**Autonomous barn feed pusher: product brief**

**Who needs it, and why**
- Dairy cows scatter forage out of reach. Someone pushes it back to the feed fence several times a day.
- A barn equipment supplier will sell a self-driving battery vehicle that does this day and night, and will service it with its own fitters.

**It must work with**
- A magnetic strip, 12.7 mm wide and 3.2 mm thick, in the alley floor.
- The supplier's 24 V, 15 A wall dock. Its two brushes press down 390 mm to the left of the strip, 38 mm apart along the line of travel. They reach contacts 780 to 810 mm above the floor.

**Targets**
- Push feed with 1,770 N.
- Run for 1 hour and cover at least 600 m on a charge, at 360 W on average.
- At most 1,250 mm wide, 1,300 mm long and 900 mm high.
- At most 600 kg.
- At most 10 mm of gap to the floor over the middle 600 mm of its front.

**Safety**
- Stops when it runs into a person, an animal or an obstacle.
- Emergency stop to ISO 13850.
- A dead machine can be pushed out of the alley by hand.

**Surroundings and service**
- Unheated barn: acid silage juice, chaff, grit, damp.
- One fitter changes the batteries without taking the body off. No battery over 25 kg.

**Volume, cost and maker**
- 250 a year.
- Production cost up to €8,000.
- Made by a sheet-metal and machine shop. Tooling money for the whole product is €15,000, and two fitters assemble it with a hoist.

# The design

### What 1,770 N asks of the machine

The push sets the weight. I take it on the front quarter, 62° from the sideways axis and 157 mm above the floor. That gives 1,566 N rearward and 824 N sideways.

At 515 kg, with the centre of mass estimated 87 mm behind the driven axle and the third wheel 480 mm behind it:

- Driven wheels at rest: 5,052 N × (1 − 87/480) = 4,136 N.
- The push lifts the nose and takes off 1,566 × 157/480 = 512 N.
- Grip needed: 1,770/3,624 = 0.49.

At 300 kg the same sum asks for 0.93, which a damp floor won't give. The 600 kg limit is therefore there to be used: thick plate, batteries and ballast lie low in the chassis.

### How to move the feed

| Option | Result |
|---|---|
| Fixed angled blade | Feed slides along it: at a friction of 0.5, up to 885 N of extra drag. It serves one side only. |
| Powered upright skirt round the vehicle | Rolls along the feed, and works on either side by reversing. Needs a large bearing. **Chosen.** |

The skirt has sixteen flats, 1,046 mm across. It can be folded from sheet and leaves room for the hood's rim inside the 1,250 mm width.

At 3 rpm its corners move at 0.17 m/s, close to the travel speed, so it mostly rolls. It leans forward by 1.3°. The scraper stands 5 mm over the floor at the nose and about 30 mm at the rear, so it doesn't drag behind.

### Turning a one-metre skirt within the price

A slewing ring with an 840 mm bore would do it, but it is dear and its raceway needs sealing against grit. The price aim decides for two laser-cut rings instead:

- **Gear ring:** 15.9 mm thick, 152 inner teeth of module 6.
- **Track ring:** 9.5 mm thick, hung 15 mm below on spacers, so chaff falls through the teeth.

Four bought polyurethane wheels carry the track. Four flanged steel rollers on eccentric pins centre it and hold it down.

A 300 W worm gearmotor gives 66 N m at 24 rpm. The 19-tooth pinion makes that 66 × 8 = 528 N m before losses, rated at 500. Feed friction needs 0.5 × 1,770 × 0.533 = 472 N m. The tooth force is 500/0.456 = 1,096 N, or 1,096/(15.9 × 6 × 0.31) = 37 MPa in bending.

### Wheels, and room for the batteries

Two driven wheels 756 mm apart steer by their speeds. A castor behind leaves the front free for the guide sensor.

Gearmotors on the wheel axis would lie where the front batteries stand. They lie end to end ahead of them instead, and drive through duplex chains, 15 to 45 teeth.

| Per wheel | Value |
|---|---|
| Speed | 2,300/50/3 = 15.3 rpm on a 250 mm wheel: 0.2 m/s |
| Torque available | 180 N m rated, 320 peak |
| Needed for the push | 783 N + 98 N for its offset; × 0.125 m = 110 N m |
| With the skirt's full 500 N m against the travel (437 N more rearward) | (1,566 + 437)/2 + 500/0.756 = 1,663 N: 208 N m |
| Chain pull at peak | 320/0.091 = 3,516 N |

The last torque exceeds the rating but not the peak. It also asks that wheel for a grip of about 0.95, so on a damp floor the wheel slips first. The skirt therefore has to roll along the feed, not against it. Each wheel sits between two flanged bearing units on a 30 mm shaft. The castor is rated for 300 kg and carries about 145 kg during the push.

### Four batteries, not two

One hour at 360 W takes 360 Wh. Four 12 V, 60 Ah batteries hold 2,880 Wh. The surplus is useful weight, and two series pairs halve the 100 A peak. Each battery weighs 20 kg; two of double size would break the 25 kg limit.

### A hood that feels a collision

The folded hood floats on four rubber mounts. Beside each, a proximity switch watches a bolt's head. An estimated 200 N moves the hood 7 mm and takes the bolt out of sight. Rings stop the hood after 18 mm, inside its 21 mm running gap to the skirt. That leaves 3 mm for the skirt's run-out and all tolerances, which have yet to be added up.

A safety edge on the skirt would need power and signals across the turning joint. I leave it off, which has a price (see the check).

The stop button, hatch switch, brake levers and bump relays form one wired loop that cuts all three drives without the controller. After a bump, a bypass of the bump relays alone lets the machine creep back for at most 2 s. Over the full time, anyone behind would go unfelt for up to 0.4 m. The bypass must therefore drop out as soon as all four switches see their bolts again: off a fixed obstacle, after about 18 − 7 = 11 mm. It mustn't restart by itself, so that a bump from behind then stops the machine. The model has only the 2 s timer; this reset has to be added to the control board before release. A hood that stays jammed to one side, or is held there by an animal that follows it, still leaves the 0.4 m; so does a dead bump switch or a broken lead to one. For these cases the presence sensors (see the check) must watch behind too, and those that face the way it creeps must stay in the loop during the bypass.

The dock's height fixes the charging post. An acetal tongue with two copper contacts hangs under the post's roof, which tops out at 813 mm.

### Pieces, materials and processes

At 250 a year, with little tooling money, nearly everything is cut and folded. Only the light housing, at 1,000 a year, earns a mould.

| Pieces | Material | Process, and what it asks |
|---|---|---|
| Base, cheeks, deck, castor bridge, lugs, eyes, post caps | S235, 9.5 to 19 mm | Laser; tabs and slots locate the weldment; powder |
| Hood posts, stop rings | S235 tube | Sawn, welded |
| Ballast, skirt hoop | S235 plate | Laser, powder |
| Drive bridge, box stand | S235, 7.9 and 6.4 mm | Laser, folded, powder |
| Hood brackets, stop discs, tension plates | S235 | Laser, brackets folded; zinc |
| Gear and track rings | S355 | Laser, drilled, zinc |
| Hubs, shafts, spacers, rollers, pins, pinion | C45 | Turned; pinion hobbed; zinc |
| Skirt panels | 304, 1.9 mm | Laser, folded; four alike to a tier |
| Hood panels, hatch, covers | 304, 1.9 mm | Laser, folded except the covers; powder |
| Trays, clamps, chain guards, cleats, hinge, arms, sensor brackets | 304 | Laser, folded except the sensor brackets |
| Charging post | 304, 3 mm | Laser, folded, powder |
| Scraper | Rubber (urethane) | Cut from strip, bent warm |
| Control box, lids; sensor trough | 5052; 6061 | Laser, box folded; trough milled; trough and its lid anodised |
| Tongue; contacts | Acetal; copper | Milled; laser-cut and tinned |
| Light housings; lenses | ASA; acrylic | Moulded with draft; laser-cut |
| Gaskets; boards | Foam; FR4 | Laser-cut; board line |

Bought: gearmotors, wheels, chains, sprockets, bearings, castor, batteries, drivers, switchgear, connectors and fasteners.

### Cables

No wire crosses to the skirt, so no slip ring is needed. Two ducts carry the harness past the batteries. Fifteen cables plug into the underside of the control box, which stands upright behind the batteries. The hood's lights and buttons meet in one splitter with a single plugged trunk.

### Assembly and service

1. Weld and coat the frame; fit mounts, switches and ballast.
2. Fit wheels from below, then shafts, castor, guide sensor, motors and chains.
3. Lay the rings on their wheels; set the guide rollers.
4. Fit batteries, skirt drive and control box.
5. Lower both skirt tiers onto the gear ring; add hoop and scraper.
6. Lower the finished hood and screw it on from outside; then fit the side covers with the charging post.

Batteries lift out by their handles through the hatch. Once above the deck, the front pair is moved back and the rear pair inward, clear of the hatch's ledge. The fitter brings a light gantry on castors, with a trolley and a hand chain hoist. It stands astride the machine, with at least 1.3 m between its legs and its beam 1.8 m up. That clears the open hatch, which reaches about 1.46 m, and leaves room for the hoist over the hook, which must rise to 813 + 210 + 40 = 1,063 mm. The gantry then rolls back over the tail and sets the battery down behind. To change a lower skirt panel, the drive slides out of mesh and the skirt is turned by hand, which brings each screw under a side opening.

### Check against the brief

| Target | Verdict |
|---|---|
| 1,770 N | Drive: met at 110 of 180 N m. With full skirt torque against the travel, one wheel needs 208 N m and may slip. Grip, and the feed friction behind the skirt's 472 of 500 N m, to be tested. |
| 1 h, 600 m | Met: 0.2 m/s gives 720 m |
| 360 W average | Open: a steady full push takes 1,566 × 0.2 = 313 W at the wheels alone, before losses and the skirt. How much of the hour it may last has to be worked out, then tested |
| 1,250 × 1,300 × 900 mm | Met: 1,137 × 1,168 × 813 |
| 600 kg | Met: 515 |
| 10 mm floor gap | Met: 5 to 7.5 mm, less as the tyres give |
| Strip | Sensor 24 mm above the floor; tracking to be tested |
| Dock | Height and spacing met: contacts at about 798 mm, within 780 to 810, and 2 × 19 = 38 mm apart. Both are exposed from 364 to 415 mm left, so the machine may stray 25 mm sideways, less half a brush; to be tested with the tracking |
| Stops on contact | **Missed below the hood's rim**, 544 mm up at the nose: the skirt senses nothing. Before release, safety-rated presence sensors must be fitted on the hood to watch the floor in the direction of travel and open the stop loop before the skirt touches anyone. Common ones stop for feed too, so whether any tells a calf or a lying person from it is to be tested; if none does, locked gates must keep people and loose animals out of the alley while the machine runs. The sensors add to the cost |
| ISO 13850 | Button and wired loop fitted; to be assessed |
| Pushed by hand | Latching brake releases fitted; force to be tested |
| Battery change | 20 kg each, through the hatch; the long reach over the hood, nearly half a metre, is too much by hand, so the fitter's gantry lifts them by their handles. Its way past the open hatch is to be tested |
| Acid and grit | Stainless skin, open gear ring; life to be tested |
| €8,000 | Not costed. Cut rings, bought drives and folded sheet serve it; quotes are needed before release. |
| €15,000 tooling | Not costed: the light housing's mould and the welding fixture have to be priced |
| Two fitters, one hoist | The frame has two lifting eyes, and skirt and hood are lowered on; to be tried on the first machine |

The model still lacks the presence sensors required before release: their type, their places on the hood and how far ahead they must see have to be worked out.

Other trade-offs:

- About 2 mm is left under the nose once the tyres give, so the scraper will rub on humps. Its slots allow 6 mm of adjustment either way.
- The gap grows to 17.5 mm at the flanks.
- The chain troughs clear the floor by only 19 mm. Above them the chains run open and need oil.
- The remote control's aerial lies inside the hood's rim, and its range is untried.

design.py (build123d, millimetres) builds the pieces and their assembly, and ends with product, the parts list, where each made piece names the folder of its shop programs. Its other words: bodies: what moves as one, the first standing still; joins: how the copies of a body hold; joints: a tree, each at 0 in the pose drawn; stops: copies that meet at the end of a range; couples: gears, screws, belts and cables; rolls: how it runs on the floor; cables: drawn only; order: each copy with the way it comes from, and how far; show: about six seconds of the product at work; along: threaded on before the wire is fixed; yearly: how many are made in a year; spec: the ratings, loads, sizes and flows of such a product; drives: what moves each axis; tools: tool points with their payload. Part 1 of 5:

FILE: design.py
"""Barn feed pusher: a three-wheeled battery vehicle inside a turning, sixteen-sided skirt, under a folded hood.

The nose points to -y and the robot's left is +x. The chassis stands level; the deck and all that it carries lean forward.
"""
import functools
import math
from itertools import combinations

from build123d import *


# ---------------------------------------------------------------- stock
SKIN, SHEET, PLATE_5, PLATE_6, PLATE_8, PLATE_10, PLATE_13, PLATE_16, PLATE_19 = 1.9, 3.04, 4.76, 6.35, 7.94, 9.53, 12.7, 15.88, 19.05
BOARD, BOARD_CORNER, BOARD_HOLE = 1.6, 2, 3.2
PITCH = {3: 0.5, 4: 0.7, 5: 0.8, 6: 1, 8: 1.25, 10: 1.5, 12: 1.75}
CLEAR = {3: 3.4, 4: 4.5, 5: 5.5, 6: 6.6, 8: 9, 10: 11, 12: 13.5}
RIVET_HOLE, RIVET_INSET, TAPPING_PILOT = 4.9, 12, 2.2
COATED_RIVET_HOLE = 5.1  # the powder closes it to 4.9
CLINCH = {4: (5.4, 7.9, 2), 5: (6.4, 8.7, 2), 6: (8.7, 11, 4)}  # shank, body, height
TAB, TAB_PLAY, BASE_SLOT = 60, 0.3, 13.4

# ---------------------------------------------------------------- skirt; heights from the scraper's lower edge
TILT, LIFT = 1.3, 17.5  # the skirt leans forward; the scraper stands 5 over the floor at the nose, and 2 once the tyres have given under the weight
FACETS, PANELS, APOTHEM = 16, 4, 523
FACET_ANGLE, PANEL_FACETS = 360 / FACETS, FACETS // PANELS
SKIRT_TURN = -6  # where the front seam stands
SKIRT_LOW, SEAM, SKIRT_HIGH = 45, 379, 572
SEAM_FLANGE, TOP_FLANGE, SKIRT_LAP = 40, 18, 28
SEAM_INSET, LOWER_SCREWS, UPPER_RIVETS = 14, (127, 204, 281, 358), (403, 471, 550)
SCRAPER_HIGH, SCRAPER_BOLT_Z, SCRAPER_BOLT_SPAN, SCRAPER_SLOT, SCRAPER_BEND, SCRAPER_PLAY = 100, 83, 118, 21, 10, 0.15
HOOP_IN, HOOP_PLAY, HOOP_TAP = 500, 0.15, (14, 18)

# ---------------------------------------------------------------- hood
RIM_LOW, RIM_HIGH = 540, 592
RIM_CORNERS = [(0, -603), (427, -428), (568, -90), (530, 289), (250, 565)]  # the left half, from the nose back
RIM_RIVETS = (551, 577)
CROWN, ROOF_FALL, ROOF_MID_Y, ROOF_END_Y = (218, -137, 789), 6.8, 250, 522
HOOD_LAP, ROOF_FLANGE, REAR_FLANGE, LEDGE_GAP = 24, 22, 26, 2
HOOD_BEND = 3  # inside radius of the hood panels' folds, as stainless is air-bent in a die of 16
FRONT_SEAM_RIVETS, REAR_SEAM_RIVETS = (31, 93, 155, 217, 279, 341), (38, 76, 114, 152, 190)  # up from the rim
FRONT_SCREWS, REAR_SCREWS = [(228, y) for y in (-351, -288, -225)], [(x, 344) for x in (234, 270, 306)]
LIGHT, LIGHT_BOLT_SPAN, LIGHT_PROUD, LIGHT_DEEP = (116, 26), 136, 1, 21
FRONT_LIGHT_AT, REAR_LIGHT_AT = (322, 54), (148, 36)  # along an edge of the facet, and in from it
LENS, LIGHT_BOARD, LIGHT_BOARD_Z, LIGHT_SCREW_SPAN = (110, 20, 3), (100, 15), -10, 91
LIGHT_FLANGE, LIGHT_WELL, LIGHT_WALL, LIGHT_PILOT, DRAFT = (154, 34), (101, 16), 2.6, 8.6, 1.5
LEDS, LED_PITCH = 6, 15
COVER_INSET, COVER_LOW, COVER_LAP, COVER_SCREW_INSET, COVER_CORNER = 22, 108, 32, 18, 20
COVER_SPACER, COVER_SEAL_INSET = (12, 2), 2
BUTTON_HOLE, BUTTON_SPAN, BUTTON_DROP = 22.3, 38, 36
HATCH_GAP, HATCH_LIP = 4, 17
SEAL, SEAL_WIDE, SEAL_INSET = 6, 8, 5
CATCH_Y, CATCH_RIVETS, CATCH_BODY, CATCH_DEEP = 488, [(x, 15.7) for x in (-24, 24)], (40, 12), 14
STRIKE, STRIKE_RIVET_SPAN = (92, 14, 1.5), 78
HANDLE_Y, HANDLE_CUP, HANDLE_RIVET_SPAN, HANDLE_FLANGE = 408, (116, 36), 134, (150, 42)
HANDLE_DEEP, HANDLE_LIP = 26, 12
STOP_Y = 459  # at the rear of the hatch
PIVOT_Y, PIVOT_Z, HATCH_OPEN = -170, 748, 95  # hidden hinge
EAR_X, HINGE_Y, APRON_LOW, NECK_IN, NECK_OUT, ARM_END_Y, ARM_FOOT = 118, (-200, -145), 688, 74, 96, 200, 34
ROPE_HOLE, ROPE_ARM_Y, ROPE_DROP, ROPE_ANCHOR = 5, 186, 15, (233, 650)
HINGE_RIVETS, ARM_RIVETS = [(x, -167) for x in (-102, 0, 102)], [(104, y) for y in (-60, 60, 165)]
SPLITTER_Z, SPLITTER_SCREW_SPAN, SPLITTER_PORTS = 712, 150, range(-54, 55, 18)
MAST_AT, MAST, MAST_TOP, MAST_FOOT = (326, 5), (72, 116), 795, 22  # the charging post
MAST_RIVETS, TONGUE_DROP, TONGUE_STANDOFF = [(x, y) for x in (-20, 3) for y in (-43, 43)], 14, 7.1
MAST_GLAND_X = -11
TONGUE, TONGUE_CORNER, TONGUE_CHAMFER, TONGUE_BACK, TONGUE_SCREWS = (128, 70, PLATE_19), 6, 2.5, -28, (-20, 20)
CONTACT, CONTACT_CORNER, CONTACT_PLAY, CONTACT_Y, CONTACT_SCREW_X, TERMINAL_X, TERMINAL_WINDOW = (112, 22), 5, 0.2, 19, (-16, 45), -45, (26, 14)

# ---------------------------------------------------------------- flanged bearing unit UCF206
UNIT_A = 108  # side of the flange
UNIT_W = 80  # hub diameter at the flange
UNIT_E = 83  # bolt spacing
UNIT_HOLE = 12  # bolt hole
UNIT_G = 14  # flange thickness
UNIT_HUB = 31  # height of the housing
UNIT_I = 18  # height of the bearing's middle
UNIT_BORE = 30  # shaft diameter
UNIT_SEAT = 62  # ball seat of the insert
UNIT_B = 38.1  # inner ring's length
UNIT_SHORT = 15.9  # inner ring from the middle to its short end
UNIT_BO = 19  # insert's outer ring width
UNIT_RIM = 39.7  # inner ring's outside
UNIT_GRUB = 6  # two grub screws, 120 degrees apart
UNIT_KEY = 3  # hexagon key for them
UNIT_END = 5  # grub screws from the long end

# ---------------------------------------------------------------- swivel castor
CASTOR_D = 160  # wheel diameter
CASTOR_W = 40  # tread width
CASTOR_H = 195  # total height, floor to plate top
CASTOR_PL = 140  # plate length
CASTOR_PW = 110  # plate width
CASTOR_PT = 4  # plate thickness
CASTOR_HX = 105  # bolt holes apart, along the plate's length
CASTOR_HY = 80  # bolt holes apart, along its width
CASTOR_HOLE = 11  # bolt hole
CASTOR_OFF = 55  # axle behind the swivel axis
CASTOR_HUB = 59  # hub length, between the fork's legs
CASTOR_AXLE = 12  # axle bolt
CASTOR_T = 4  # fork sheet thickness
CASTOR_RACE = 86  # diameter of the swivel bearing
CASTOR_RH = 14  # height of the swivel bearing

# ---------------------------------------------------------------- support wheel of the skirt
SUPPORT_D = 80  # diameter over the tread
SUPPORT_W = 40  # tread width
SUPPORT_HUB = 45  # hub length over the bearings' inner rings, between the fork's cheeks
SUPPORT_BORE = 12  # bearings' bore, for the axle
SUPPORT_SEAT = 32  # bearings' outside diameter
SUPPORT_WIDE = 10  # width of one bearing
SUPPORT_BOSS = 42  # hub diameter
SUPPORT_RIM = 64  # diameter under the tread
SUPPORT_WALL = 4.8  # thickness of web, ribs and rim
SUPPORT_RIBS = 0  # ribs a side

# ---------------------------------------------------------------- emergency stop button
STOP_D = 22  # threaded body in the hole
STOP_COLLAR = 29.5  # collar diameter
STOP_COLLAR_H = 11  # collar height
STOP_HEAD = 40  # mushroom head diameter
STOP_HEAD_H = 19  # head height
STOP_RISE = 39  # head's top above the panel, without a key
STOP_TRAVEL = 5  # travel to the latch
STOP_KEY_D = 0  # lock barrel in the head, 0 for twist release
STOP_PANEL = 2  # panel thickness that it is drawn for
STOP_MAX_PANEL = 5  # thickest panel
STOP_NUT = 29  # fixing ring diameter
STOP_NUT_H = 6  # fixing ring height
STOP_DEEP = 47  # depth behind the panel's front, without solder tabs
STOP_BLOCK_W = 10  # width of one contact block
STOP_BLOCK_L = 38  # length of the contact blocks
STOP_BLOCKS = 2  # contact blocks side by side
STOP_SCREW = 5.5  # head of a terminal screw, turned from behind (0: solder tabs)
STOP_TERM_W = 0  # solder tab's width (0: screw terminals)
STOP_TERM_T = 0  # solder tab's thickness
STOP_TERM_L = 0  # solder tab's length

# ---------------------------------------------------------------- frame
BASE_Z, BASE_R, BASE_FRONT = 40, 490, -377
BASE_TOP = BASE_Z + PLATE_19
CHEEK_X, CHEEK_Y, OUTER_CHEEK_X, OUTER_CHEEK_Y = 270, 385, 424, 130
BASE_TABS, DECK_TABS = (-290, 120, 280), (-300, -100, 270)
WELL_X, WELL_LONG = (287, 422), 258
DECK_TOP, DECK_R = 272, 506
DECK_LOW = DECK_TOP - PLATE_13
MOTOR_SLOT, MOTOR_SLOT_Y = (280, 74), -326
BAY_SHIFT, BAY_ROOM = 4, 10
CASTOR_Y, CASTOR_HOLES, CASTOR_BAY = 335, (CASTOR_HX, CASTOR_HY), 142
CASTOR_BRIDGE_Y = (230, 395)
BALLAST_X, BALLAST_Y, BALLAST_R, BALLAST_LAYERS, BALLAST_BOLTS = 294, 58, 482, 2, [(405, 165), (322, 295)]
EYE_AT, EYE_HOLE, EYE_HEAD, EYE_FOOT_X, EYE_LOW = (208, 540), 28, 52, 200, 190  # x and z of the hole; both eyes stand over the centre of mass
OIL_HOLE, OIL_Y = 24, -165
LUG_WIDE, LUG_TAB, LUG_SLOT, FORK_WASHER = 50, 24, 6, (13, 24, 2.5)
FORK = SUPPORT_HUB + 2 * FORK_WASHER[2]  # between two lugs
POST, POST_WALL, POST_CORNER, POST_LONG = 38.1, 3.175, 6, 274
FRONT_POST, REAR_POST, FRONT_WEB_X, REAR_WEB_Y = (172, -290), (245, 288), 205, 321
CAP_D, CAP_ARM, CAP_DRAIN, CAP_TOP = 84, 34, (6, 26), DECK_TOP + POST_LONG + PLATE_10
MOUNT_D, MOUNT_FREE, MOUNT_SAG = 30, 30, 2
MOUNT_HIGH = MOUNT_FREE - MOUNT_SAG  # under the hood's weight
FOOT_LOW = MOUNT_HIGH + PLATE_13  # from the cap, over mount and stop disc, to the foot of a hood bracket
FOOT_TOP = CAP_TOP + FOOT_LOW + SHEET
HOOD_DROP, STOP_DISC_HOLE = 3, 8.5
STOP_RING, STOP_RING_WALL = 76.2, PLATE_5  # tube 3 x 3/16 in
SWITCH_D, SWITCH_LONG, SWITCH_OFFSET, SWITCH_GAP, TARGET_DROP = 18, 65, 66, 5, 20

# ---------------------------------------------------------------- wheel drives
AXLE_Y, WHEEL_D, TYRE_WIDE, WHEEL_RIM, WHEEL_WEB, WHEEL_X = -90, 250, 80, 174, 10, 378
AXLE_Z = WHEEL_D / 2
SHAFT_D, SHAFT_COLLAR, SHAFT_PLAY, SHAFT_HOLE, SHAFT_X = 30, 37, 0.02, 46, (231, 479)
SHAFT_FLOAT, SHAFT_TAP, AXLE_WASHER = 3, (24, 30), (13, 35, 5)  # the washer: DIN 6340
KEY_WIDE, KEY_HIGH, KEY_SUNK, KEYWAY, WHEEL_KEY, MOTOR_KEY = 8, 7, 4, 3.3, 50, 25  # DIN 6885 A
UNIT_RING = UNIT_I - UNIT_SHORT  # from the flange to the inner ring
CHAIN_X, CHAIN_PITCH, CHAIN_LINKS, CHAIN_ROLLER, CHAIN_ROWS, TOOTH_WIDE = 309, 12.7, 68, 8.51, 13.92, 7.2  # ISO 606 08B-2
MOTOR_TEETH, WHEEL_TEETH, CHAIN_CENTRES = 15, 45, 233.377
SPROCKET_WIDE = CHAIN_ROWS + TOOTH_WIDE
HUB_X, HUB_SPIGOT, HUB_NECK, HUB_PCD, HUB_SCREWS = 296, 80, 136, 110, 6
HUB_END_X = WHEEL_X + WHEEL_WEB / 2
MOTOR_Z, MOTOR_SHAFT, MOTOR_PILOT, MOTOR_HOLES, MOTOR_SOCKETS = 150, 25, 60, (128, 64), (85, 118)
MOTOR_Y = AXLE_Y - math.sqrt(CHAIN_CENTRES ** 2 - (MOTOR_Z - AXLE_Z) ** 2)
MOTOR_SHOULDER_X = 287
MOTOR_FLANGE, TAKE_UP = (152, 96, 14), (3, 12)  # the gearmotor slides so far toward the wheel, and away from it
DRAW_X, DRAW_TAP, TENSION_SCREW_SPAN, TENSION_TAP = CHEEK_X - MOTOR_FLANGE[2] / 2, 28, 90, (14, 18)
BRAKE_X, RELEASE_BOSS, RELEASE_LONG = 48, 62, 190
GUARD_X, GUARD_Y, GUARD_Z, GUARD_GAP = (-25.5, 23), (95, 133, 167), (19, 225), 0.5  # from chain and axle: its walls; the ends of floor, ramps and feet; its floor and top
GUARD_SCREW_SPAN, GUARD_DRAINS, GUARD_ROOM = 306, (12, 140), 4
CHAIN_PLATE, SHOE_Y, SHOE_HIGH, SHOE_ARM, SHOE, SHOE_PIN, SHOE_SCREWS = 11.8, -325, 15, 67, (22, 30), 10, [(31, y) for y in (-12, 12)]

# ---------------------------------------------------------------- skirt bearing and drive
RING_IN, RING_OUT, TIER_SCREW_R, RING_SCREW_R, RING_SPACER = 420, 508, 496, 494, (8.4, 20, 15)
GEAR_Z = SEAM - SKIN - PLATE_16
TRACK_Z = GEAR_Z - RING_SPACER[2] - PLATE_10
MODULE, RING_TEETH, PINION_TEETH, RING_BACKLASH, PINION_BACKLASH = 6, 152, 19, 0.6, 0.2
PINION_X, PINION_Z, PINION_WIDE, PINION_LONG, PINION_HUB = -MODULE * (RING_TEETH - PINION_TEETH) / 2, 357, 24, 41, 50
SUPPORT_R = 462
SUPPORT_Z = TRACK_Z - SUPPORT_D / 2
GUIDE_D, GUIDE_FLANGE, GUIDE_Z, GUIDE_HIGH, GUIDE_LIP, GUIDE_ANGLES = 76, 100, 325, 32, 8.5, (35, 145, 215, 325)
GUIDE_R = RING_IN - GUIDE_D / 2 - 0.05
BEARING_BORE, BEARING_D, BEARING_WIDE = 25, 47, 12  # 6005-2RS
PIN_FOOT, PIN_RELIEF, PIN_SHANK, PIN_SHOULDER, PIN_ECCENTRIC, PIN_TOMMY_Z = 62, (36, 1), 37, 31, 2, 38
PIN_SEAT = GUIDE_Z - DECK_TOP
PIN_LONG = PIN_SEAT + GUIDE_HIGH + 3
BRIDGE_TOP, BRIDGE_HALF, BRIDGE_FOOT, BRIDGE_X, BRIDGE_BOLT_X, BRIDGE_BOLT_Y = 412, 85.5, 60, (-392, -318), (-366, -336), 125
BRIDGE_BOLTS = [(x, y) for x in BRIDGE_BOLT_X for y in (-BRIDGE_BOLT_Y, BRIDGE_BOLT_Y)]
BRIDGE_SLIDE = (4, 14)  # so far into the mesh, and out of it
WORM_TURN, WORM_PILOT, WORM_PCD = -52, 70, 95

# ---------------------------------------------------------------- electrics
BATTERY, BATTERY_GAP, BATTERY_POLES, FRONT_PAIR_Y, REAR_PAIR_Y, ROD_SPAN = (258, 168, 210), 16, (95, 52), -114, 107, 110
BATTERY_Z = BASE_TOP + SKIN
BATTERY_TOP = BATTERY_Z + BATTERY[2]
BOX_SIZE, BOX_FLANGE, BOX_GAP, GASKET, LID_SPACER = (340, 300, 120), 24, 0.25, 3, (10, 2)
BOX_Y, BOX_Z, BOX_MOUNTS, BOX_MOUNT = 340, 545, (220, 220), 20  # it stands upright behind the batteries, with its lid forward and its sockets down
STAND_HALF, STAND_FRONT, STAND_WINDOW, STAND_BOLTS = 190, 280, (190, 60), [(x, y) for x in (-170, 170) for y in (295, 330)]
STAND_BACK = BOX_Y + BOX_MOUNT + PLATE_6
LID_SCREWS = [(x * 184, y) for x in (-1, 1) for y in (-100, 100)] + [(x, y * 164) for x in (-110, 110) for y in (-1, 1)]
POWER_Z, POWER_SOCKETS = 28, {"skirt": -132, "right": -62, "minus": -18, "left": 24, "plus": 105, "charge": 144}
SIGNAL_Z, SIGNAL_SOCKETS = 95, dict(zip(("rear right", "front right", "right", "guide", "hood", "left", "radio", "front left", "rear left"), range(-144, 145, 36)))
SMALL_PLUG, LARGE_PLUG, SOCKET_FLANGE = (16, 12, 45), (25, 20, 50), 4  # thread in the panel, thread of the plug, reach from the panel
MODULE_Y, INLET_ROW, STUD = -15, -43, (12, 4)
MODULES = {"Skirt driver": (-132, (56, 110), 34), "Traction driver": (-28, (140, 140), 34), "Fuse block": (67, (40, 110), 34), "Contactor": (111, (40, 110), 44), "Charge diode": (148, (30, 110), 34)}  # x, plan, height
LINKS = [(9, "red", (120, -24), (62, INLET_ROW)), (7, "red", (58, -26), (4, -26)), (7, "red", (58, -10), (-40, -10)), (5, "red", (58, 8), (-120, 8)), (5, "black", (-80, -26), (-140, -26)),
         (5, "red", (148, -8), (104, -8)), (4, "red", (104, 8), (76, 8)), (4, "black", (148, 20), (30, 20))]  # cable, from terminal to terminal
CONTROL_BOARD, CONTROL_BOARD_Y, CONTROL_SCREWS, STANDOFF = (316, 72), 106, [(x, y) for x in (-153, -90, -18, 60, 153) for y in (-31, 10)], 12
PLUG_ROW, BLOCK_ROW, BLOCKS = 27, -30, {"skirt": -128, "traction": -50, "minus": 30, "supply": 76, "coil": 111}
KEYPAD_AT, KEYPAD_HOLES = (18, 82), (150, 76)  # its plug on the control board, its screws
DECK_UNITS = {"Fuse holder": ((340, -75), 120), "Isolator": ((340, 70), 84), "Charge plug": ((228, -150), 60)}  # place, screws apart
FUSE_WAYS, FUSE_ROW = (-14, 14), -30
RECEIVER_Z, RECEIVER_SPAN, RECEIVER_HIGH, AERIAL, RADIO_RUN = 590, 84, 32, (10, 120), 333
LANE_X, DUCT, DUCT_Y, DUCT_SCREW_SPAN = 286.5, (25, 160, 80), 80, 120  # the harness passes the batteries on both sides
SENSOR_Y, SENSOR, SENSOR_POCKET, SENSOR_LEDGE, SENSOR_SPACER = -406, (524, 50, 32), (486, 26, 24), (5, 2), (3.2, 6, 2)
SENSOR_Z = BASE_TOP - SHEET - SENSOR[2]
SENSOR_BOARD, HALLS, HALL_PITCH, SENSOR_BOARD_SCREWS = (480, 23), 16, 31, (-217, -93, 93, 217)
SENSOR_SCREWS, SENSOR_LID_SCREWS = [(x, y) for x in (-252, 252) for y in (-9, 9)], [(x, y) for x in (-160, -50, 50, 160) for y in (-21, 21)]
SENSOR_BOLTS_Y, SENSOR_CORNER, POCKET_CORNER, SENSOR_PLUG_X = (-352, -322), 16, 5, -31
SENSOR_LID_TAP, SENSOR_BOARD_TAP, SENSOR_CHAMFER = (6, 8), (5.2, 6), 0.4

UPPER = Pos(0, 0, LIFT) * Rot(TILT, 0, 0)
SKIRT = UPPER * Rot(0, 0, SKIRT_TURN)
SIDES = (1, -1)  # left, right
UP = (Align.CENTER, Align.CENTER, Align.MIN)
DOWN = (Align.CENTER, Align.CENTER, Align.MAX)
FLIP = Rot(180, 0, 0)


# ================================================================ planes and folded sheet
def at_x(x, way=1):
    return Plane((x, 0, 0), z_dir=(way, 0, 0))


def at_y(y, way=1):
    return Plane((0, y, 0), z_dir=(0, way, 0))


def at_z(z, way=1):
    return Plane((0, 0, z), (1, 0, 0), (0, 0, way))


def through(a, b, c):
    """The plane of three corners that run anticlockwise, with x from the first to the second."""
    return Plane(a, b - a, (b - a).cross(c - a))


def square_to(a, b, distance):
    """The plane square to the line from a to b, so far from a."""
    return Plane(a + (b - a).normalized() * distance, z_dir=b - a)


def edge_of(face, a, b):
    """A frame on a face: x runs along its edge from a to b, y into the face."""
    return Plane(a, b - a, face.z_dir)


def inside(edge, distance):
    """The plane that stands on a face, so far in from an edge."""
    return Plane(edge.origin + edge.y_dir * distance, z_dir=edge.y_dir)


def flipped(v):
    return Vector(-v.X, v.Y, v.Z)


def opposite(plane):
    """The same plane on the robot's other side."""
    return Plane(flipped(plane.origin), flipped(plane.x_dir), flipped(plane.z_dir))


def both(places):
    """Places on the left, followed by their twins on the right."""
    return [*places, *(opposite(Plane(at)).location for at in places)]


def meet(a, b, c):
    """The corner of three planes."""
    n, (p, q, r) = [f.z_dir for f in (a, b, c)], [f.z_dir.dot(f.origin) for f in (a, b, c)]
    return (n[1].cross(n[2]) * p + n[2].cross(n[0]) * q + n[0].cross(n[1]) * r) / n[0].dot(n[1].cross(n[2]))


def above(face, x, y):
    """The place on a face straight above a point of the plan."""
    return Plane(meet(face, at_x(x), at_y(y)), face.x_dir, face.z_dir).location


def spot(edge, x, y):
    return edge.location * Pos(x, y)


def wall(face, *bounds):
    """One flat of a folded piece: its outer face, and the planes that bound it, in their order."""
    return face, [meet(face, bounds[k - 1], bounds[k]) for k in range(len(bounds))]


def twin(flat):
    return opposite(flat[0]), [flipped(p) for p in flat[1]]


def trimmed(corners, origin, way):
    """What is left of a polygon beyond a line."""
    kept = []
    for a, b in zip(corners, corners[1:] + corners[:1]):
        da, db = (a - origin).dot(way), (b - origin).dot(way)
        if da > -1e-6:
            kept.append(a)
        if da * db < 0 and min(abs(da), abs(db)) > 1e-6:
            kept.append(a + (b - a) * (da / (da - db)))
    return kept


def folded(walls, t, radius, relief=3):
    """Sheet of thickness t behind the walls, with a bend wherever two share an edge, and a relief where bends meet."""
    outlines, bends = [list(corners) for _, corners in walls], []
    on = lambda p, origin, way: abs((p - origin).dot(way)) < 1e-4
    for pair in combinations(range(len(walls)), 2):
        a, b = (walls[k][0] for k in pair)
        if a.z_dir.cross(b.z_dir).length < 1e-3:
            continue
        along = a.z_dir.cross(b.z_dir).normalized()
        ends = [[p for p in walls[k][1] if on(p, other.origin, other.z_dir)] for k, other in zip(pair, (b, a))]
        runs = [[p.dot(along) for p in end] for end in ends]
        if min(map(len, ends)) < 2 or min(map(max, runs)) - max(map(min, runs)) < 1:
            continue
        root, angle = ends[0][0], a.z_dir.get_angle(b.z_dir)
        ways = [walls[k][0].z_dir.cross(along) for k in pair]
        ways = [way if sum((p - root).dot(way) for p in walls[k][1]) > 0 else -way for k, way in zip(pair, ways)]
        reach = radius + t if ways[1].dot(a.z_dir) < 0 else -radius  # from the outer face in to the bend's axis
        lines = {k: (root + way * abs(reach) * math.tan(math.radians(angle / 2)), way) for k, way in zip(pair, ways)}
        for k in pair:
            outlines[k] = trimmed(outlines[k], *lines[k])
        bends.append((lines, along, angle, reach))
    flats = []
    for k, corners in enumerate(outlines):
        flats.append([])
        for before, p, after in zip(corners[-1:] + corners[:-1], corners, corners[1:] + corners[:1]):
            crowded = sum(k in lines and on(p, *lines[k]) for lines, *_ in bends) > 1
            flats[k] += [p + (q - p).normalized() * relief for q in (before, after)] if crowded else [p]
    solids = [Solid.extrude(Face(Wire.make_polygon(flat)), face.z_dir * -t) for flat, (face, _) in zip(flats, walls)]
    for lines, along, angle, reach in bends:
        runs = [[p.dot(along) for p in flats[k] if on(p, *lines[k])] for k in lines]
        first = next(iter(lines))
        origin, normal = lines[first][0], walls[first][0].z_dir
        p, q = (origin + along * (s - origin.dot(along)) for s in (max(map(min, runs)), min(map(max, runs))))
        solids.append(Solid.revolve(Face(Wire.make_polygon([p, q, q - normal * t, p - normal * t])), angle, Axis(p - normal * reach, along)))
    return solids[0].fuse(*solids[1:], tol=1e-5).clean()


def pierce(places, d, depth=8):
    """Round holes in the piece that is being built, square to each place."""
    with Locations(*places):
        Cylinder(d / 2, 2 * depth, mode=Mode.SUBTRACT)


def half_section(*points):
    """A face to revolve about z, from (radius, height) corners."""
    return Face(Wire.make_polygon([(r, 0, z) for r, z in points]))


def blind_hole(d, depth, core=None, core_depth=None):
    """A drilled hole below z = 0; with a core it is tapped to the first depth and drilled to the second."""
    steps = [(d / 2, -depth)] + ([(core / 2, -depth), (core / 2, -core_depth)] if core else [])
    return Solid.revolve(half_section((0, 0), (d / 2, 0), *steps, (0, steps[-1][1] - 0.3 * 2 * steps[-1][0])), 360, Axis.Z)


def grid(spans):
    return [(x * spans[0] / 2, y * spans[1] / 2) for x in SIDES for y in SIDES]


def polar(r, angle, z=0):
    return Vector(r * math.cos(math.radians(angle)), r * math.sin(math.radians(angle)), z)


# ================================================================ skirt
def facet(k):
    """The outer face of the k-th facet from a seam; x runs round the skirt and y up."""
    out = polar(1, (k + 0.5) * FACET_ANGLE - 90)
    return Plane(out * APOTHEM, Vector(0, 0, 1).cross(out), out)


def mitre(k):
    return Plane((0, 0, 0), z_dir=polar(1, k * FACET_ANGLE))


FACET_HALF = APOTHEM * math.tan(math.pi / FACETS)


def across(k, x):
    return Plane(spot(facet(k), x, 0).position, z_dir=facet(k).x_dir)


def seam_holes(k, heights):
    return [spot(facet(k), SEAM_INSET - FACET_HALF, z) for z in heights]


def scraper_bolts(facets):
    return [spot(facet(k), side * SCRAPER_BOLT_SPAN / 2, SCRAPER_BOLT_Z) for k in facets for side in (-1, 1)]


def tier_screws(count):
    return [Pos(facet(k).z_dir * TIER_SCREW_R) for k in range(count)]


def panel_walls(low, high, flanges):
    """Four facets, the lap that goes under the next panel, and an inward flange a facet at each level given."""
    lap = facet(PANEL_FACETS).offset(-SKIN)
    edges = [across(0, -FACET_HALF), *map(facet, range(PANEL_FACETS)), lap]
    walls = [wall(facet(k), edges[k], at_z(low), edges[k + 2], at_z(high)) for k in range(PANEL_FACETS)]
    walls.append(wall(lap, edges[-2], at_z(low + 7), across(PANEL_FACETS, SKIRT_LAP - FACET_HALF), at_z(high - 7)))
    for level, wide in flanges:
        for k in range(PANEL_FACETS):
            walls.append(wall(level, facet(k), mitre(k + 1).offset(-10 if k == PANEL_FACETS - 1 else -4), facet(k).offset(-wide), mitre(k).offset(4)))
    return walls


def make_lower_panel():  # screwed to its neighbours; with the drive slid out of mesh, the skirt turns by hand and brings each tier screw under a side cover's opening
    with BuildPart() as panel:
        add(folded(panel_walls(SKIRT_LOW, SEAM, [(at_z(SEAM), SEAM_FLANGE)]), SKIN, SKIN))
        pierce(seam_holes(0, LOWER_SCREWS), CLEAR[5])
        pierce(seam_holes(PANEL_FACETS, LOWER_SCREWS), CLINCH[5][0])
        pierce(scraper_bolts(range(PANEL_FACETS)), CLEAR[8])
        pierce([Pos(0, 0, SEAM) * at for at in tier_screws(PANEL_FACETS)], CLEAR[8] + 1)
    return panel.part


def make_upper_panel():
    with BuildPart() as panel:
        add(folded(panel_walls(SEAM, SKIRT_HIGH, [(at_z(SEAM, -1), SEAM_FLANGE), (at_z(SKIRT_HIGH), TOP_FLANGE)]), SKIN, SKIN))
        pierce(seam_holes(0, UPPER_RIVETS) + seam_holes(PANEL_FACETS, UPPER_RIVETS), RIVET_HOLE)
        pierce([Pos(0, 0, SEAM) * at for at in tier_screws(PANEL_FACETS)], CLEAR[8] + 1)
    return panel.part


def make_scraper():
    """Half of the urethane band, from the middle of one facet to the middle of the opposite one."""
    last = FACETS // 2 - 1
    faces = [across(-1, 0.5), *(facet(k).offset(PLATE_10 + SCRAPER_PLAY) for k in range(-1, last + 1)), across(last, -0.5)]
    with BuildPart() as scraper:
        add(folded([wall(faces[k], faces[k - 1], at_z(0), faces[k + 1], at_z(SCRAPER_HIGH)) for k in range(1, len(faces) - 1)], PLATE_10, SCRAPER_BEND))
        with BuildSketch(*(Plane(at) for at in scraper_bolts(range(-1, last + 1))[1:-1])):
            SlotOverall(SCRAPER_SLOT, CLEAR[8], rotation=90)  # the band goes up by 6 as the tyres wear, or down by 6 as it wears itself
        extrude(amount=2 * PLATE_10, mode=Mode.SUBTRACT)
    return scraper.part


HOOP_HOLES = [at * Pos(0, 0, -SKIN - HOOP_PLAY) for at in scraper_bolts(range(FACETS))]


def make_skirt_hoop():
    """Keeps the lower tier in shape, and takes the scraper's bolts; the seams are drawn tight once it is in. With the whole push on one facet, the panels bear 130 MPa."""
    face = APOTHEM - SKIN - HOOP_PLAY
    with BuildPart() as hoop:
        with BuildSketch(Plane.XY.offset(SCRAPER_BOLT_Z)):
            RegularPolygon(face, FACETS, major_radius=False)
            Circle(HOOP_IN, mode=Mode.SUBTRACT)
            with PolarLocations(0, PANELS, FACET_ANGLE / 2):  # room for the panels' laps
                with Locations((face - SKIN - HOOP_PLAY, SKIRT_LAP + 2 - FACET_HALF)):
                    Rectangle(2 * SKIN, 2 * SKIRT_LAP, align=(Align.MIN, Align.MAX), mode=Mode.SUBTRACT)
        extrude(amount=PLATE_16 / 2, both=True)
        with Locations(*HOOP_HOLES):
            add(blind_hole(8, HOOP_TAP[0], 6.8, HOOP_TAP[1]), mode=Mode.SUBTRACT)
    return hoop.part


GEAR_PINS = [Pos(polar(RING_SCREW_R, 45 + 90 * k)) for k in range(4)]
RING_SCREWS = [Pos(polar(RING_SCREW_R, FACET_ANGLE + 45 * k)) for k in range(8)]


def make_track_ring():  # hangs on spacers under the gear ring, so that chaff and grit fall through the teeth
    with BuildPart() as ring:
        with BuildSketch():
            Circle(RING_OUT)
            Circle(RING_IN, mode=Mode.SUBTRACT)
        extrude(amount=PLATE_10)
        pierce(RING_SCREWS, CLEAR[8], PLATE_10)
        pierce(GEAR_PINS, 5, PLATE_10)
    return ring.part


def flank(teeth, r, thick):
    """Half the angle that an involute tooth spans at radius r, if it is so thick on its pitch circle; pressure angle 20 degrees."""
    pitch_r, pressure = MODULE * teeth / 2, math.radians(20)
    roll = math.acos(min(1, pitch_r * math.cos(pressure) / r))
    return math.degrees(thick / 2 / pitch_r + math.tan(pressure) - pressure - math.tan(roll) + roll)


def all_round(tooth, teeth):
    """The face inside a tooth's outline, repeated all round."""
    return Face(Wire([edge.rotate(Axis.Z, 360 * k / teeth) for k in range(teeth) for edge in tooth.edges()]))


def make_gear_ring():  # inner teeth under a dry-film lubricant, which holds no dust; 350 MPa on the flanks at the rated torque
    pitch_r, step = MODULE * RING_TEETH / 2, 360 / RING_TEETH
    radii = (pitch_r + 1.25 * MODULE, pitch_r, pitch_r - 0.85 * MODULE)
    halves = [step / 2 - flank(RING_TEETH, r, math.pi * MODULE / 2 + RING_BACKLASH) for r in radii]
    rise, fall = ([polar(r, step / 2 + side * half) for r, half in zip(radii, halves)] for side in (-1, 1))
    with BuildLine() as tooth:
        ThreePointArc(*rise)
        Line(rise[2], fall[2])
        ThreePointArc(*fall[::-1])
        Line(fall[0], rise[0].rotate(Axis.Z, step))
    with BuildPart() as ring:
        with BuildSketch():
            Circle(RING_OUT)
            add(all_round(tooth, RING_TEETH), mode=Mode.SUBTRACT)
        extrude(amount=PLATE_16)
        pierce(tier_screws(FACETS) + RING_SCREWS, 8, PLATE_16)
        pierce(GEAR_PINS, 5, PLATE_16)
    return ring.part


# ================================================================ hood: the left half's corners and faces
NOSE, CHIN, SHOULDER, HIP, TAIL = RIM_POINTS = [Vector(x, y, RIM_HIGH) for x, y in RIM_CORNERS]
ROOF_FRONT = Vector(CROWN)
ROOF = Plane(ROOF_FRONT, (1, 0, 0), (0, math.tan(math.radians(ROOF_FALL)), 1))
NOSE_FACE = through(NOSE, ROOF_FRONT, flipped(ROOF_FRONT))
FRONT_FACE = through(NOSE, CHIN, ROOF_FRONT)
SHOULDER_FACE = through(CHIN, SHOULDER, ROOF_FRONT)
SIDE_FACE = through(SHOULDER, HIP, ROOF_FRONT)
ROOF_MID = meet(ROOF, SIDE_FACE, at_y(ROOF_MID_Y))
QUARTER_FACE = through(HIP, TAIL, ROOF_MID)
ROOF_END = meet(ROOF, QUARTER_FACE, at_y(ROOF_END_Y))
REAR_FACE = through(TAIL, flipped(TAIL), ROOF_END)
RIM_EDGES = list(zip(RIM_POINTS, [*RIM_POINTS[1:], flipped(TAIL)]))
RIMS = [through(a, b, a + Vector(0, 0, 1)) for a, b in RIM_EDGES]
RIM_FOOT = at_z(RIM_LOW)
FRONT_SEAM, REAR_SEAM = edge_of(FRONT_FACE, CHIN, ROOF_FRONT), edge_of(QUARTER_FACE, TAIL, ROOF_END)
HATCH_FACE = ROOF.offset(HATCH_GAP + SKIN)


def rim_end(k, end, back=1.2):
    """The square-cut start (0) or end (1) of a rim flange."""
    return square_to(RIM_EDGES[k][end], RIM_EDGES[k][1 - end], back)


def rim_rivets(*ends):
    return [spot(RIMS[k], (RIM_EDGES[k][1] - RIM_EDGES[k][0]).length - RIVET_INSET if end else RIVET_INSET, z - RIM_HIGH) for k, end in ends for z in RIM_RIVETS]


FRONT_LAP_RIVETS = [spot(FRONT_SEAM, s, RIVET_INSET) for s in FRONT_SEAM_RIVETS] + rim_rivets((0, 1))
REAR_LAP_RIVETS = [spot(REAR_SEAM, s, RIVET_INSET) for s in REAR_SEAM_RIVETS] + rim_rivets((3, 1))
NOSE_RIVETS, SIDE_RIVETS = rim_rivets((0, 0)), rim_rivets((1, 1), (2, 0), (2, 1), (3, 0))
FRONT_LIGHT, REAR_LIGHT = spot(FRONT_FACE, *FRONT_LIGHT_AT), spot(edge_of(QUARTER_FACE, ROOF_END, ROOF_MID), *REAR_LIGHT_AT)
FRONT_SCREW_PLACES, REAR_SCREW_PLACES = [above(FRONT_FACE, *p) for p in FRONT_SCREWS], [above(QUARTER_FACE, *p) for p in REAR_SCREWS]
HINGE_RIVET_PLACES = [above(NOSE_FACE, *p) for p in HINGE_RIVETS]
ARM_RIVET_PLACES = [above(HATCH_FACE, *p) for p in ARM_RIVETS]
BUTTONS = [spot(edge_of(REAR_FACE, flipped(ROOF_END), ROOF_END), ROOF_END.X + side * BUTTON_SPAN / 2, BUTTON_DROP) for side in SIDES]
HANDLE, STOP, CATCH = above(HATCH_FACE, 0, HANDLE_Y), above(HATCH_FACE, 0, STOP_Y), above(ROOF, 0, CATCH_Y)
CATCH_RIVET_PLACES = [CATCH * Pos(p) for p in CATCH_RIVETS]


def ends_of(at, span):
    return [at * Pos(side * span / 2, 0) for side in SIDES]


STRIKE_RIVET_PLACES = ends_of(CATCH * Pos(0, 0, HATCH_GAP + SKIN), STRIKE_RIVET_SPAN)


def cover_corners(inset):
    """The side cover's outline, moved in by inset, in the side face's own x and y."""
    edges = [(SHOULDER, HIP, COVER_LOW), (HIP, ROOF_MID, COVER_INSET), (ROOF_MID, ROOF_FRONT, COVER_INSET), (ROOF_FRONT, SHOULDER, COVER_INSET)]
    corners = wall(SIDE_FACE, *(inside(edge_of(SIDE_FACE, a, b), margin + inset) for a, b, margin in edges))[1]
    return [tuple(SIDE_FACE.to_local_coords(p))[:2] for p in corners]


COVER_SCREWS = [spot(SIDE_FACE, *p) for p in cover_corners(COVER_SCREW_INSET)]
COVER_SEAT = SIDE_FACE.offset(COVER_SPACER[1])
COVER_FACE = COVER_SEAT.offset(SKIN)
MAST_PLACE = Plane((*MAST_AT, MAST_TOP), RIMS[2].z_dir, (0, 0, 1)).location  # the middle of its top; x points outward
MAST_SEAT = Plane(MAST_PLACE.inverse() * COVER_FACE.location)
MAST_RIVET_PLACES = [above(MAST_SEAT, *p) for p in MAST_RIVETS]
MAST_GLAND_PLACES = [above(MAST_SEAT, MAST_GLAND_X, side * CONTACT_Y) for side in SIDES]
ROOF_CORNERS = [ROOF_FRONT, ROOF_MID, ROOF_END, *map(flipped, (ROOF_END, ROOF_MID, ROOF_FRONT))]


def roof_flange(face, k, wide=ROOF_FLANGE):
    """The ledge that the hatch closes on, from the roof's k-th corner to the next. Its mitres are shut with polyurethane, which is not drawn"""
    before, a, b, after = (ROOF_CORNERS[(k + n) % len(ROOF_CORNERS)] for n in range(-1, 3))
    mitres = [Plane(p, z_dir=(q - p).normalized() + (p - other).normalized()).offset(LEDGE_GAP / 2) for p, q, other in ((b, a, after), (a, b, before))]
    return wall(ROOF, face, mitres[0], inside(edge_of(ROOF, a, b), wide), mitres[1])


def make_front_panel():
    left = [wall(FRONT_FACE, NOSE_FACE, RIMS[0], SHOULDER_FACE), wall(RIMS[0], FRONT_FACE, rim_end(0, 0), RIM_FOOT, rim_end(0, 1, 0))]
    nose = wall(NOSE_FACE, FRONT_FACE, ROOF, opposite(FRONT_FACE))
    with BuildPart() as panel:
        add(folded([nose, roof_flange(NOSE_FACE, -1), *left, *map(twin, left)], SKIN, HOOD_BEND))
        with BuildSketch(*map(Plane, both([FRONT_LIGHT]))):
            RectangleRounded(LIGHT[0] + 0.8, LIGHT[1] + 0.8, 2)
        extrude(amount=-2 * SKIN, mode=Mode.SUBTRACT)
        pierce(both(FRONT_LAP_RIVETS + NOSE_RIVETS) + HINGE_RIVET_PLACES, COATED_RIVET_HOLE, 4)
        pierce(both(ends_of(FRONT_LIGHT, LIGHT_BOLT_SPAN)), CLEAR[5], 4)
        pierce(both(FRONT_SCREW_PLACES), CLEAR[6] + 1)
    return panel.part


@functools.cache
def make_left_panel():
    lap, tab = FRONT_FACE.offset(-SKIN), RIMS[0].offset(-SKIN)
    walls = [
        wall(SIDE_FACE, SHOULDER_FACE, RIMS[2], QUARTER_FACE, ROOF, lap.offset(-1.5)),
        wall(SHOULDER_FACE, lap, RIMS[1], SIDE_FACE),
        wall(QUARTER_FACE, SIDE_FACE, RIMS[3], REAR_FACE, ROOF),
        wall(RIMS[1], SHOULDER_FACE, tab, RIM_FOOT, rim_end(1, 1)),
        wall(RIMS[2], SIDE_FACE, rim_end(2, 0), RIM_FOOT, rim_end(2, 1)),
        wall(RIMS[3], QUARTER_FACE, rim_end(3, 0), RIM_FOOT, rim_end(3, 1, 0)),
        wall(lap, SHOULDER_FACE, RIMS[0].offset(-10), inside(FRONT_SEAM, HOOD_LAP), square_to(ROOF_FRONT, CHIN, 40)),
        wall(tab, RIMS[1], RIM_FOOT, rim_end(0, 1, HOOD_LAP), at_z(RIM_HIGH - 7)),
        roof_flange(SIDE_FACE, 0),
        roof_flange(QUARTER_FACE, 1),
    ]
    with BuildPart() as panel:
        add(folded(walls, SKIN, HOOD_BEND))
        with BuildSketch(SIDE_FACE) as opening:
            Polygon(*cover_corners(COVER_LAP), align=None)
            fillet(opening.vertices(), COVER_CORNER)
        with BuildSketch(Plane(REAR_LIGHT)):
            RectangleRounded(LIGHT[0] + 0.8, LIGHT[1] + 0.8, 2)
        extrude(amount=-2 * SKIN, mode=Mode.SUBTRACT)
        pierce(FRONT_LAP_RIVETS + REAR_LAP_RIVETS + SIDE_RIVETS, COATED_RIVET_HOLE, 4)
        pierce(ends_of(REAR_LIGHT, LIGHT_BOLT_SPAN), CLEAR[5], 4)
        pierce(REAR_SCREW_PLACES, CLEAR[6] + 1)
        pierce(COVER_SCREWS, CLINCH[6][0])
    return panel.part


def make_right_panel():
    with BuildPart() as panel:
        add(make_left_panel())
        mirror(about=Plane.YZ, mode=Mode.REPLACE)
    return panel.part


def make_rear_panel():
    lap, tab = QUARTER_FACE.offset(-SKIN), RIMS[3].offset(-SKIN)
    left = [
        wall(lap, REAR_FACE, RIMS[3].offset(-9), inside(REAR_SEAM, HOOD_LAP), square_to(ROOF_END, TAIL, 24)),
        wall(tab, RIMS[4], RIM_FOOT, rim_end(3, 1, HOOD_LAP), at_z(RIM_HIGH - 7)),
    ]
    middle = [
        wall(REAR_FACE, lap, RIMS[4], opposite(lap), ROOF),
        wall(RIMS[4], REAR_FACE, tab, RIM_FOOT, opposite(tab)),
        roof_flange(REAR_FACE, 2, REAR_FLANGE),
    ]
    with BuildPart() as panel:
        add(folded([*middle, *left, *map(twin, left)], SKIN, HOOD_BEND))
        pierce(both(REAR_LAP_RIVETS) + CATCH_RIVET_PLACES, COATED_RIVET_HOLE, 4)
        pierce(BUTTONS, BUTTON_HOLE, 4)
    return panel.part


def corner_place(before, after):
    """A cleat's place in the corner between two rim flanges; x points out of the corner."""
    return Plane(meet(before, after, at_z(sum(RIM_RIVETS) / 2)), before.z_dir + after.z_dir, (0, 0, 1)).location


def make_cleat(before, after):  # ties two rim flanges together from behind
    half = before.z_dir.get_angle(after.z_dir) / 2
    legs = [Plane((0, 0, 0), polar(1, side * (half + 90)), polar(1, side * half)) for side in SIDES]
    faces, high = [leg.offset(-SKIN) for leg in legs], (RIM_RIVETS[1] - RIM_RIVETS[0]) / 2
    with BuildPart() as cleat:
        add(folded([wall(faces[k], faces[1 - k], at_z(-high - 10), Plane(legs[k].x_dir * HOOD_LAP, z_dir=legs[k].x_dir), at_z(high + 10)) for k in (0, 1)], SKIN, SKIN))
        pierce([spot(leg, RIVET_INSET, side * high) for leg in legs for side in SIDES], RIVET_HOLE, 4)
    return cleat.part


def make_nose_cleat():
    return make_cleat(opposite(RIMS[0]), RIMS[0])


def make_shoulder_cleat():
    return make_cleat(RIMS[1], RIMS[2])


def make_hip_cleat():
    return make_cleat(RIMS[2], RIMS[3])


def make_hatch():
    side, quarter, rear = (face.offset(SKIN + 1) for face in (SIDE_FACE, QUARTER_FACE, REAR_FACE))
    top = wall(HATCH_FACE, at_y(ROOF_FRONT.Y + 1), side, quarter, rear, opposite(quarter), opposite(side))
    corners = top[1][1:5]
    lips = [wall(face, HATCH_FACE, square_to(a, b, 2), inside(edge_of(face, b, a), HATCH_LIP), square_to(b, a, 2)) for face, a, b in zip((side, quarter, rear), corners, corners[1:])]
    with BuildPart() as hatch:
        add(folded([top, *lips, *map(twin, lips[:2])], SKIN, SKIN))
        with BuildSketch(Plane(HANDLE)):
            RectangleRounded(HANDLE_CUP[0] + 0.6, HANDLE_CUP[1] + 0.6, 4)
        extrude(amount=-2 * SKIN, mode=Mode.SUBTRACT)
        pierce(both(ARM_RIVET_PLACES) + ends_of(HANDLE, HANDLE_RIVET_SPAN) + STRIKE_RIVET_PLACES, COATED_RIVET_HOLE)
        pierce([STOP], BUTTON_HOLE)
    return hatch.part


def make_hatch_gasket():  # soft foam, 6 kPa when the hatch's weight and its catch squeeze it by a third
    corners = [tuple(ROOF.to_local_coords(p))[:2] for p in ROOF_CORNERS]
    with BuildPart() as gasket:
        with BuildSketch(mode=Mode.PRIVATE) as roof:
            Polygon(*corners, align=None)
        with BuildSketch():
            offset(roof.sketch, -SEAL_INSET, kind=Kind.INTERSECTION, mode=Mode.ADD)
            offset(roof.sketch, -SEAL_INSET - SEAL_WIDE, kind=Kind.INTERSECTION, mode=Mode.SUBTRACT)
        extrude(amount=SEAL)
    return gasket.part


def make_hinge_bracket():  # under the nose face: two ears for the pivots, an apron for the splitter
    web, apron = NOSE_FACE.offset(-SKIN), at_y(HINGE_Y[0], -1)
    ear = wall(at_x(EAR_X), web, at_y(HINGE_Y[0] + 9), at_z(PIVOT_Z - 18), at_y(HINGE_Y[1] - 5))
    walls = [wall(web, apron, at_x(EAR_X), at_y(HINGE_Y[1]), at_x(-EAR_X, -1)), ear, twin(ear), wall(apron, web, at_x(100), at_z(APRON_LOW), at_x(-100))]
    with BuildPart() as bracket:
        add(folded(walls, SHEET, SHEET))
        pierce(HINGE_RIVET_PLACES, RIVET_HOLE)
        pierce(both([Location((EAR_X, PIVOT_Y, PIVOT_Z), (0, 90, 0))]), 10.3)
        pierce(ends_of(Location((0, HINGE_Y[0], SPLITTER_Z), (90, 0, 0)), SPLITTER_SCREW_SPAN), CLINCH[4][0])
    return bracket.part


ARM_X = EAR_X + 2 + SHEET
# The leg's upper edge meets the front ledge's lower edge when the hatch is fully open.
LEDGE = meet(ROOF, at_y(ROOF_FRONT.Y + ROOF_FLANGE), at_x(0)) - ROOF.z_dir * SKIN
LEG_ANGLE = math.degrees(math.atan2(LEDGE.Z - PIVOT_Z, LEDGE.Y - PIVOT_Y)) - HATCH_OPEN
ROPE_EYE = Location(meet(HATCH_FACE.offset(-SKIN - ROPE_DROP), at_x(ARM_X), at_y(ROPE_ARM_Y)), (0, 90, 0))

@functools.cache
def make_left_arm():  # goose neck of the hatch
    seat, side = HATCH_FACE.offset(-SKIN), at_x(ARM_X)
    start = at_y(PIVOT_Y + NECK_IN - 8)
    walls = [wall(seat, side, start, at_x(ARM_X - ARM_FOOT), at_y(ARM_END_Y)), wall(side, seat, start, seat.offset(-24), at_y(ARM_END_Y))]
    with BuildPart() as arm:
        add(folded(walls, SHEET, SHEET))
        with BuildSketch(Plane((ARM_X, PIVOT_Y, PIVOT_Z), (0, 1, 0), (1, 0, 0))):
            Circle(NECK_OUT)
            Circle(NECK_IN, mode=Mode.SUBTRACT)
            Polygon((0, 0), polar(200, LEG_ANGLE), polar(200, 13), align=None, mode=Mode.INTERSECT)
            with Locations(Rot(0, 0, LEG_ANGLE)):
                Rectangle(NECK_OUT, NECK_OUT - NECK_IN, align=(Align.MIN, Align.MAX))
            Circle(15)
            Circle(10.3 / 2, mode=Mode.SUBTRACT)
        extrude(amount=-SHEET)
        pierce(ARM_RIVET_PLACES, RIVET_HOLE)
        pierce([ROPE_EYE], ROPE_HOLE)
    return arm.part


def make_right_arm():
    with BuildPart() as arm:
        add(make_left_arm())
        mirror(about=Plane.YZ, mode=Mode.REPLACE)
    return arm.part


def make_side_cover(side=-1):
    with BuildPart() as cover:
        with BuildSketch() as outline:
            Polygon(*[(x, side * y) for x, y in cover_corners(0)][::side], align=None)
            fillet(outline.vertices(), COVER_CORNER)
        extrude(amount=SKIN)
        pierce([Pos(x, side * y) for x, y in cover_corners(COVER_SCREW_INSET)], CLEAR[6])
    return cover.part


def make_charging_cover():
    onto = COVER_SEAT.location.inverse() * MAST_PLACE
    with BuildPart() as cover:
        add(make_side_cover(1))
        pierce([onto * at for at in MAST_RIVET_PLACES], COATED_RIVET_HOLE)
        pierce([onto * at for at in MAST_GLAND_PLACES], 16.2)  # a gland for each lead; rain that gets into the post runs out under its lower wall
    return cover.part


def make_cover_gasket():  # screwed down onto its spacers, the cover squeezes it by a third
    with BuildPart() as gasket:
        with BuildSketch() as outline:
            Polygon(*cover_corners(COVER_SEAL_INSET), align=None)
            Polygon(*cover_corners(COVER_LAP), align=None, mode=Mode.SUBTRACT)
            fillet(outline.vertices(), COVER_CORNER)
            holes(cover_corners(COVER_SCREW_INSET), COVER_SPACER[0] + 0.4)
        extrude(amount=GASKET)
    return gasket.part


def make_charging_post():
    """A folded box; its feet turn inward and are riveted to the cover, and the tongue hangs on two standoffs in its roof."""
    roof, foot, half = at_z(0), Plane(MAST_SEAT.origin, z_dir=-MAST_SEAT.z_dir), MAST[0] / 2
    ends, sides = [at_x(side * half, side) for side in SIDES], [at_y(side * MAST[1] / 2, side) for side in SIDES]
    walls = [wall(roof, ends[0], sides[0], ends[1], sides[1])]
    walls += [wall(end, roof, sides[0].offset(-SHEET - 0.2), foot.offset(-2), sides[1].offset(-SHEET - 0.2)) for end in ends]
    for side in sides:
        edges = [end.offset(-0.2) for end in ends]
        walls += [wall(side, roof, edges[0], foot, edges[1]), wall(foot, side, at_x(half - 24), side.offset(-MAST_FOOT), at_x(7 - half))]
    with BuildPart() as post:
        add(folded(walls, SHEET, SHEET))
        with BuildSketch(Plane((half, 0, -TONGUE_DROP - TONGUE[2] / 2 + 0.5), (0, 1, 0), (1, 0, 0))):  # the tongue's window
            RectangleRounded(TONGUE[1] + 2, TONGUE[2] + 3, 1)
        extrude(amount=-SHEET, mode=Mode.SUBTRACT)
        pierce(MAST_RIVET_PLACES, COATED_RIVET_HOLE, 4)
        pierce([Pos(x, 0) for x in TONGUE_SCREWS], TONGUE_STANDOFF)
    return post.part


TONGUE_MID = TONGUE_BACK + TONGUE[0] / 2
CONTACT_PLACES = [Pos(TONGUE_MID, side * CONTACT_Y) for side in SIDES]
CONTACT_SCREWS = [at * Pos(x, 0) for at in CONTACT_PLACES for x in CONTACT_SCREW_X]
TERMINAL_WINDOWS = [at * Pos(TERMINAL_X + 5, 0) for at in CONTACT_PLACES]


def make_tongue():
    with BuildPart() as tongue:
        with BuildSketch():
            with Locations((TONGUE_MID, 0)):
                RectangleRounded(*TONGUE[:2], TONGUE_CORNER)
        extrude(amount=-TONGUE[2])
        chamfer(tongue.edges().group_by(Axis.Z)[-1], TONGUE_CHAMFER)  # leads the dock's brushes onto the contacts
        with BuildSketch():
            with Locations(*CONTACT_PLACES):
                RectangleRounded(*(size + 2 * CONTACT_PLAY for size in CONTACT), CONTACT_CORNER + CONTACT_PLAY)
        extrude(amount=-PLATE_5, mode=Mode.SUBTRACT)
        with BuildSketch():  # the leads reach the contacts from below
            with Locations(*TERMINAL_WINDOWS):
                RectangleRounded(*TERMINAL_WINDOW, CONTACT_CORNER)
        extrude(amount=-TONGUE[2], mode=Mode.SUBTRACT)
        pierce(CONTACT_SCREWS, 4, TONGUE[2])
        pierce([Pos(x, 0) for x in TONGUE_SCREWS], CLEAR[5], TONGUE[2])
    return tongue.part


def make_contact():
    with BuildPart() as contact:
        with BuildSketch():
            RectangleRounded(*CONTACT, CONTACT_CORNER)
        extrude(amount=-PLATE_5)
        with Locations(*[(x, 0) for x in CONTACT_SCREW_X]):
            CounterSinkHole(CLEAR[4] / 2, 4.5, counter_sink_angle=90)
        pierce([Pos(TERMINAL_X, 0)], 4)
    return contact.part


def make_light_housing():
    """z = 0 is the hood's outer face: the bezel stands in the window, the flange is bolted behind it."""
    ledge, floor = LIGHT_PROUD - LENS[2], LIGHT_BOARD_Z - LIGHT_WALL
    with BuildPart() as housing:
        with BuildSketch(Plane.XY.offset(-SKIN)):
            RectangleRounded(*LIGHT, 2)
        extrude(amount=SKIN + LIGHT_PROUD, taper=DRAFT)
        with BuildSketch(Plane.XY.offset(-SKIN)):
            RectangleRounded(*LIGHT_FLANGE, 6)
        extrude(amount=-SHEET, taper=DRAFT)
        with BuildSketch(Plane.XY.offset(floor)):
            RectangleRounded(*(size + 2 * LIGHT_WALL for size in LIGHT_WELL), 1 + LIGHT_WALL)
        extrude(amount=-floor - SKIN, taper=-DRAFT)
        with BuildSketch(Plane.XY.offset(floor)):  # bosses for the board's screws
            with Locations(*LIGHT_SCREWS):
                Circle(3.2)
        extrude(amount=-floor - LIGHT_DEEP, taper=DRAFT)
        with BuildSketch(Plane.XY.offset(ledge)):
            RectangleRounded(LENS[0] + 0.4, LENS[1] + 0.4, 2)
        extrude(amount=LENS[2], taper=-DRAFT, mode=Mode.SUBTRACT)
        with BuildSketch(Plane.XY.offset(LIGHT_BOARD_Z)):
            RectangleRounded(*LIGHT_WELL, 1)
        extrude(amount=ledge - LIGHT_BOARD_Z, taper=-DRAFT, mode=Mode.SUBTRACT)
        with BuildSketch(Plane.XY.offset(floor)):  # window for the leads, plugged with silicone
            RectangleRounded(6, 10, 2)
        extrude(amount=LIGHT_WALL, taper=-DRAFT, mode=Mode.SUBTRACT)
        pierce(ends_of(Pos(0, 0, LIGHT_BOARD_Z), LIGHT_SCREW_SPAN), TAPPING_PILOT, LIGHT_PILOT)
        pierce(ends_of(Pos(), LIGHT_BOLT_SPAN), CLEAR[5])
    return housing.part


def make_lens():
    with BuildPart() as lens:
        with BuildSketch():
            RectangleRounded(*LENS[:2], 2)
        extrude(amount=LENS[2])
    return lens.part


def make_board(size, screws):
    with BuildPart() as board:
        with BuildSketch():
            RectangleRounded(*size, BOARD_CORNER)
            with Locations(*screws):
                Circle(BOARD_HOLE / 2, mode=Mode.SUBTRACT)
        extrude(amount=BOARD)
    return board.part


LIGHT_SCREWS, GUIDE_SCREWS = [(side * LIGHT_SCREW_SPAN / 2, 0) for side in SIDES], [(x, 0) for x in SENSOR_BOARD_SCREWS]


def make_light_board():
    return make_board(LIGHT_BOARD, LIGHT_SCREWS)


def make_guide_board():
    return make_board(SENSOR_BOARD, GUIDE_SCREWS)


def make_control_board():
    return make_board(CONTROL_BOARD, CONTROL_SCREWS)


FRONT_MOUNT, REAR_MOUNT = (Pos(*post) * Rot(0, 0, -90) for post in (FRONT_POST, REAR_POST))  # x points to the bump switch
ROPE_FOOT = Location((ROPE_ANCHOR[0], REAR_WEB_Y, ROPE_ANCHOR[1]), (90, 0, 0))
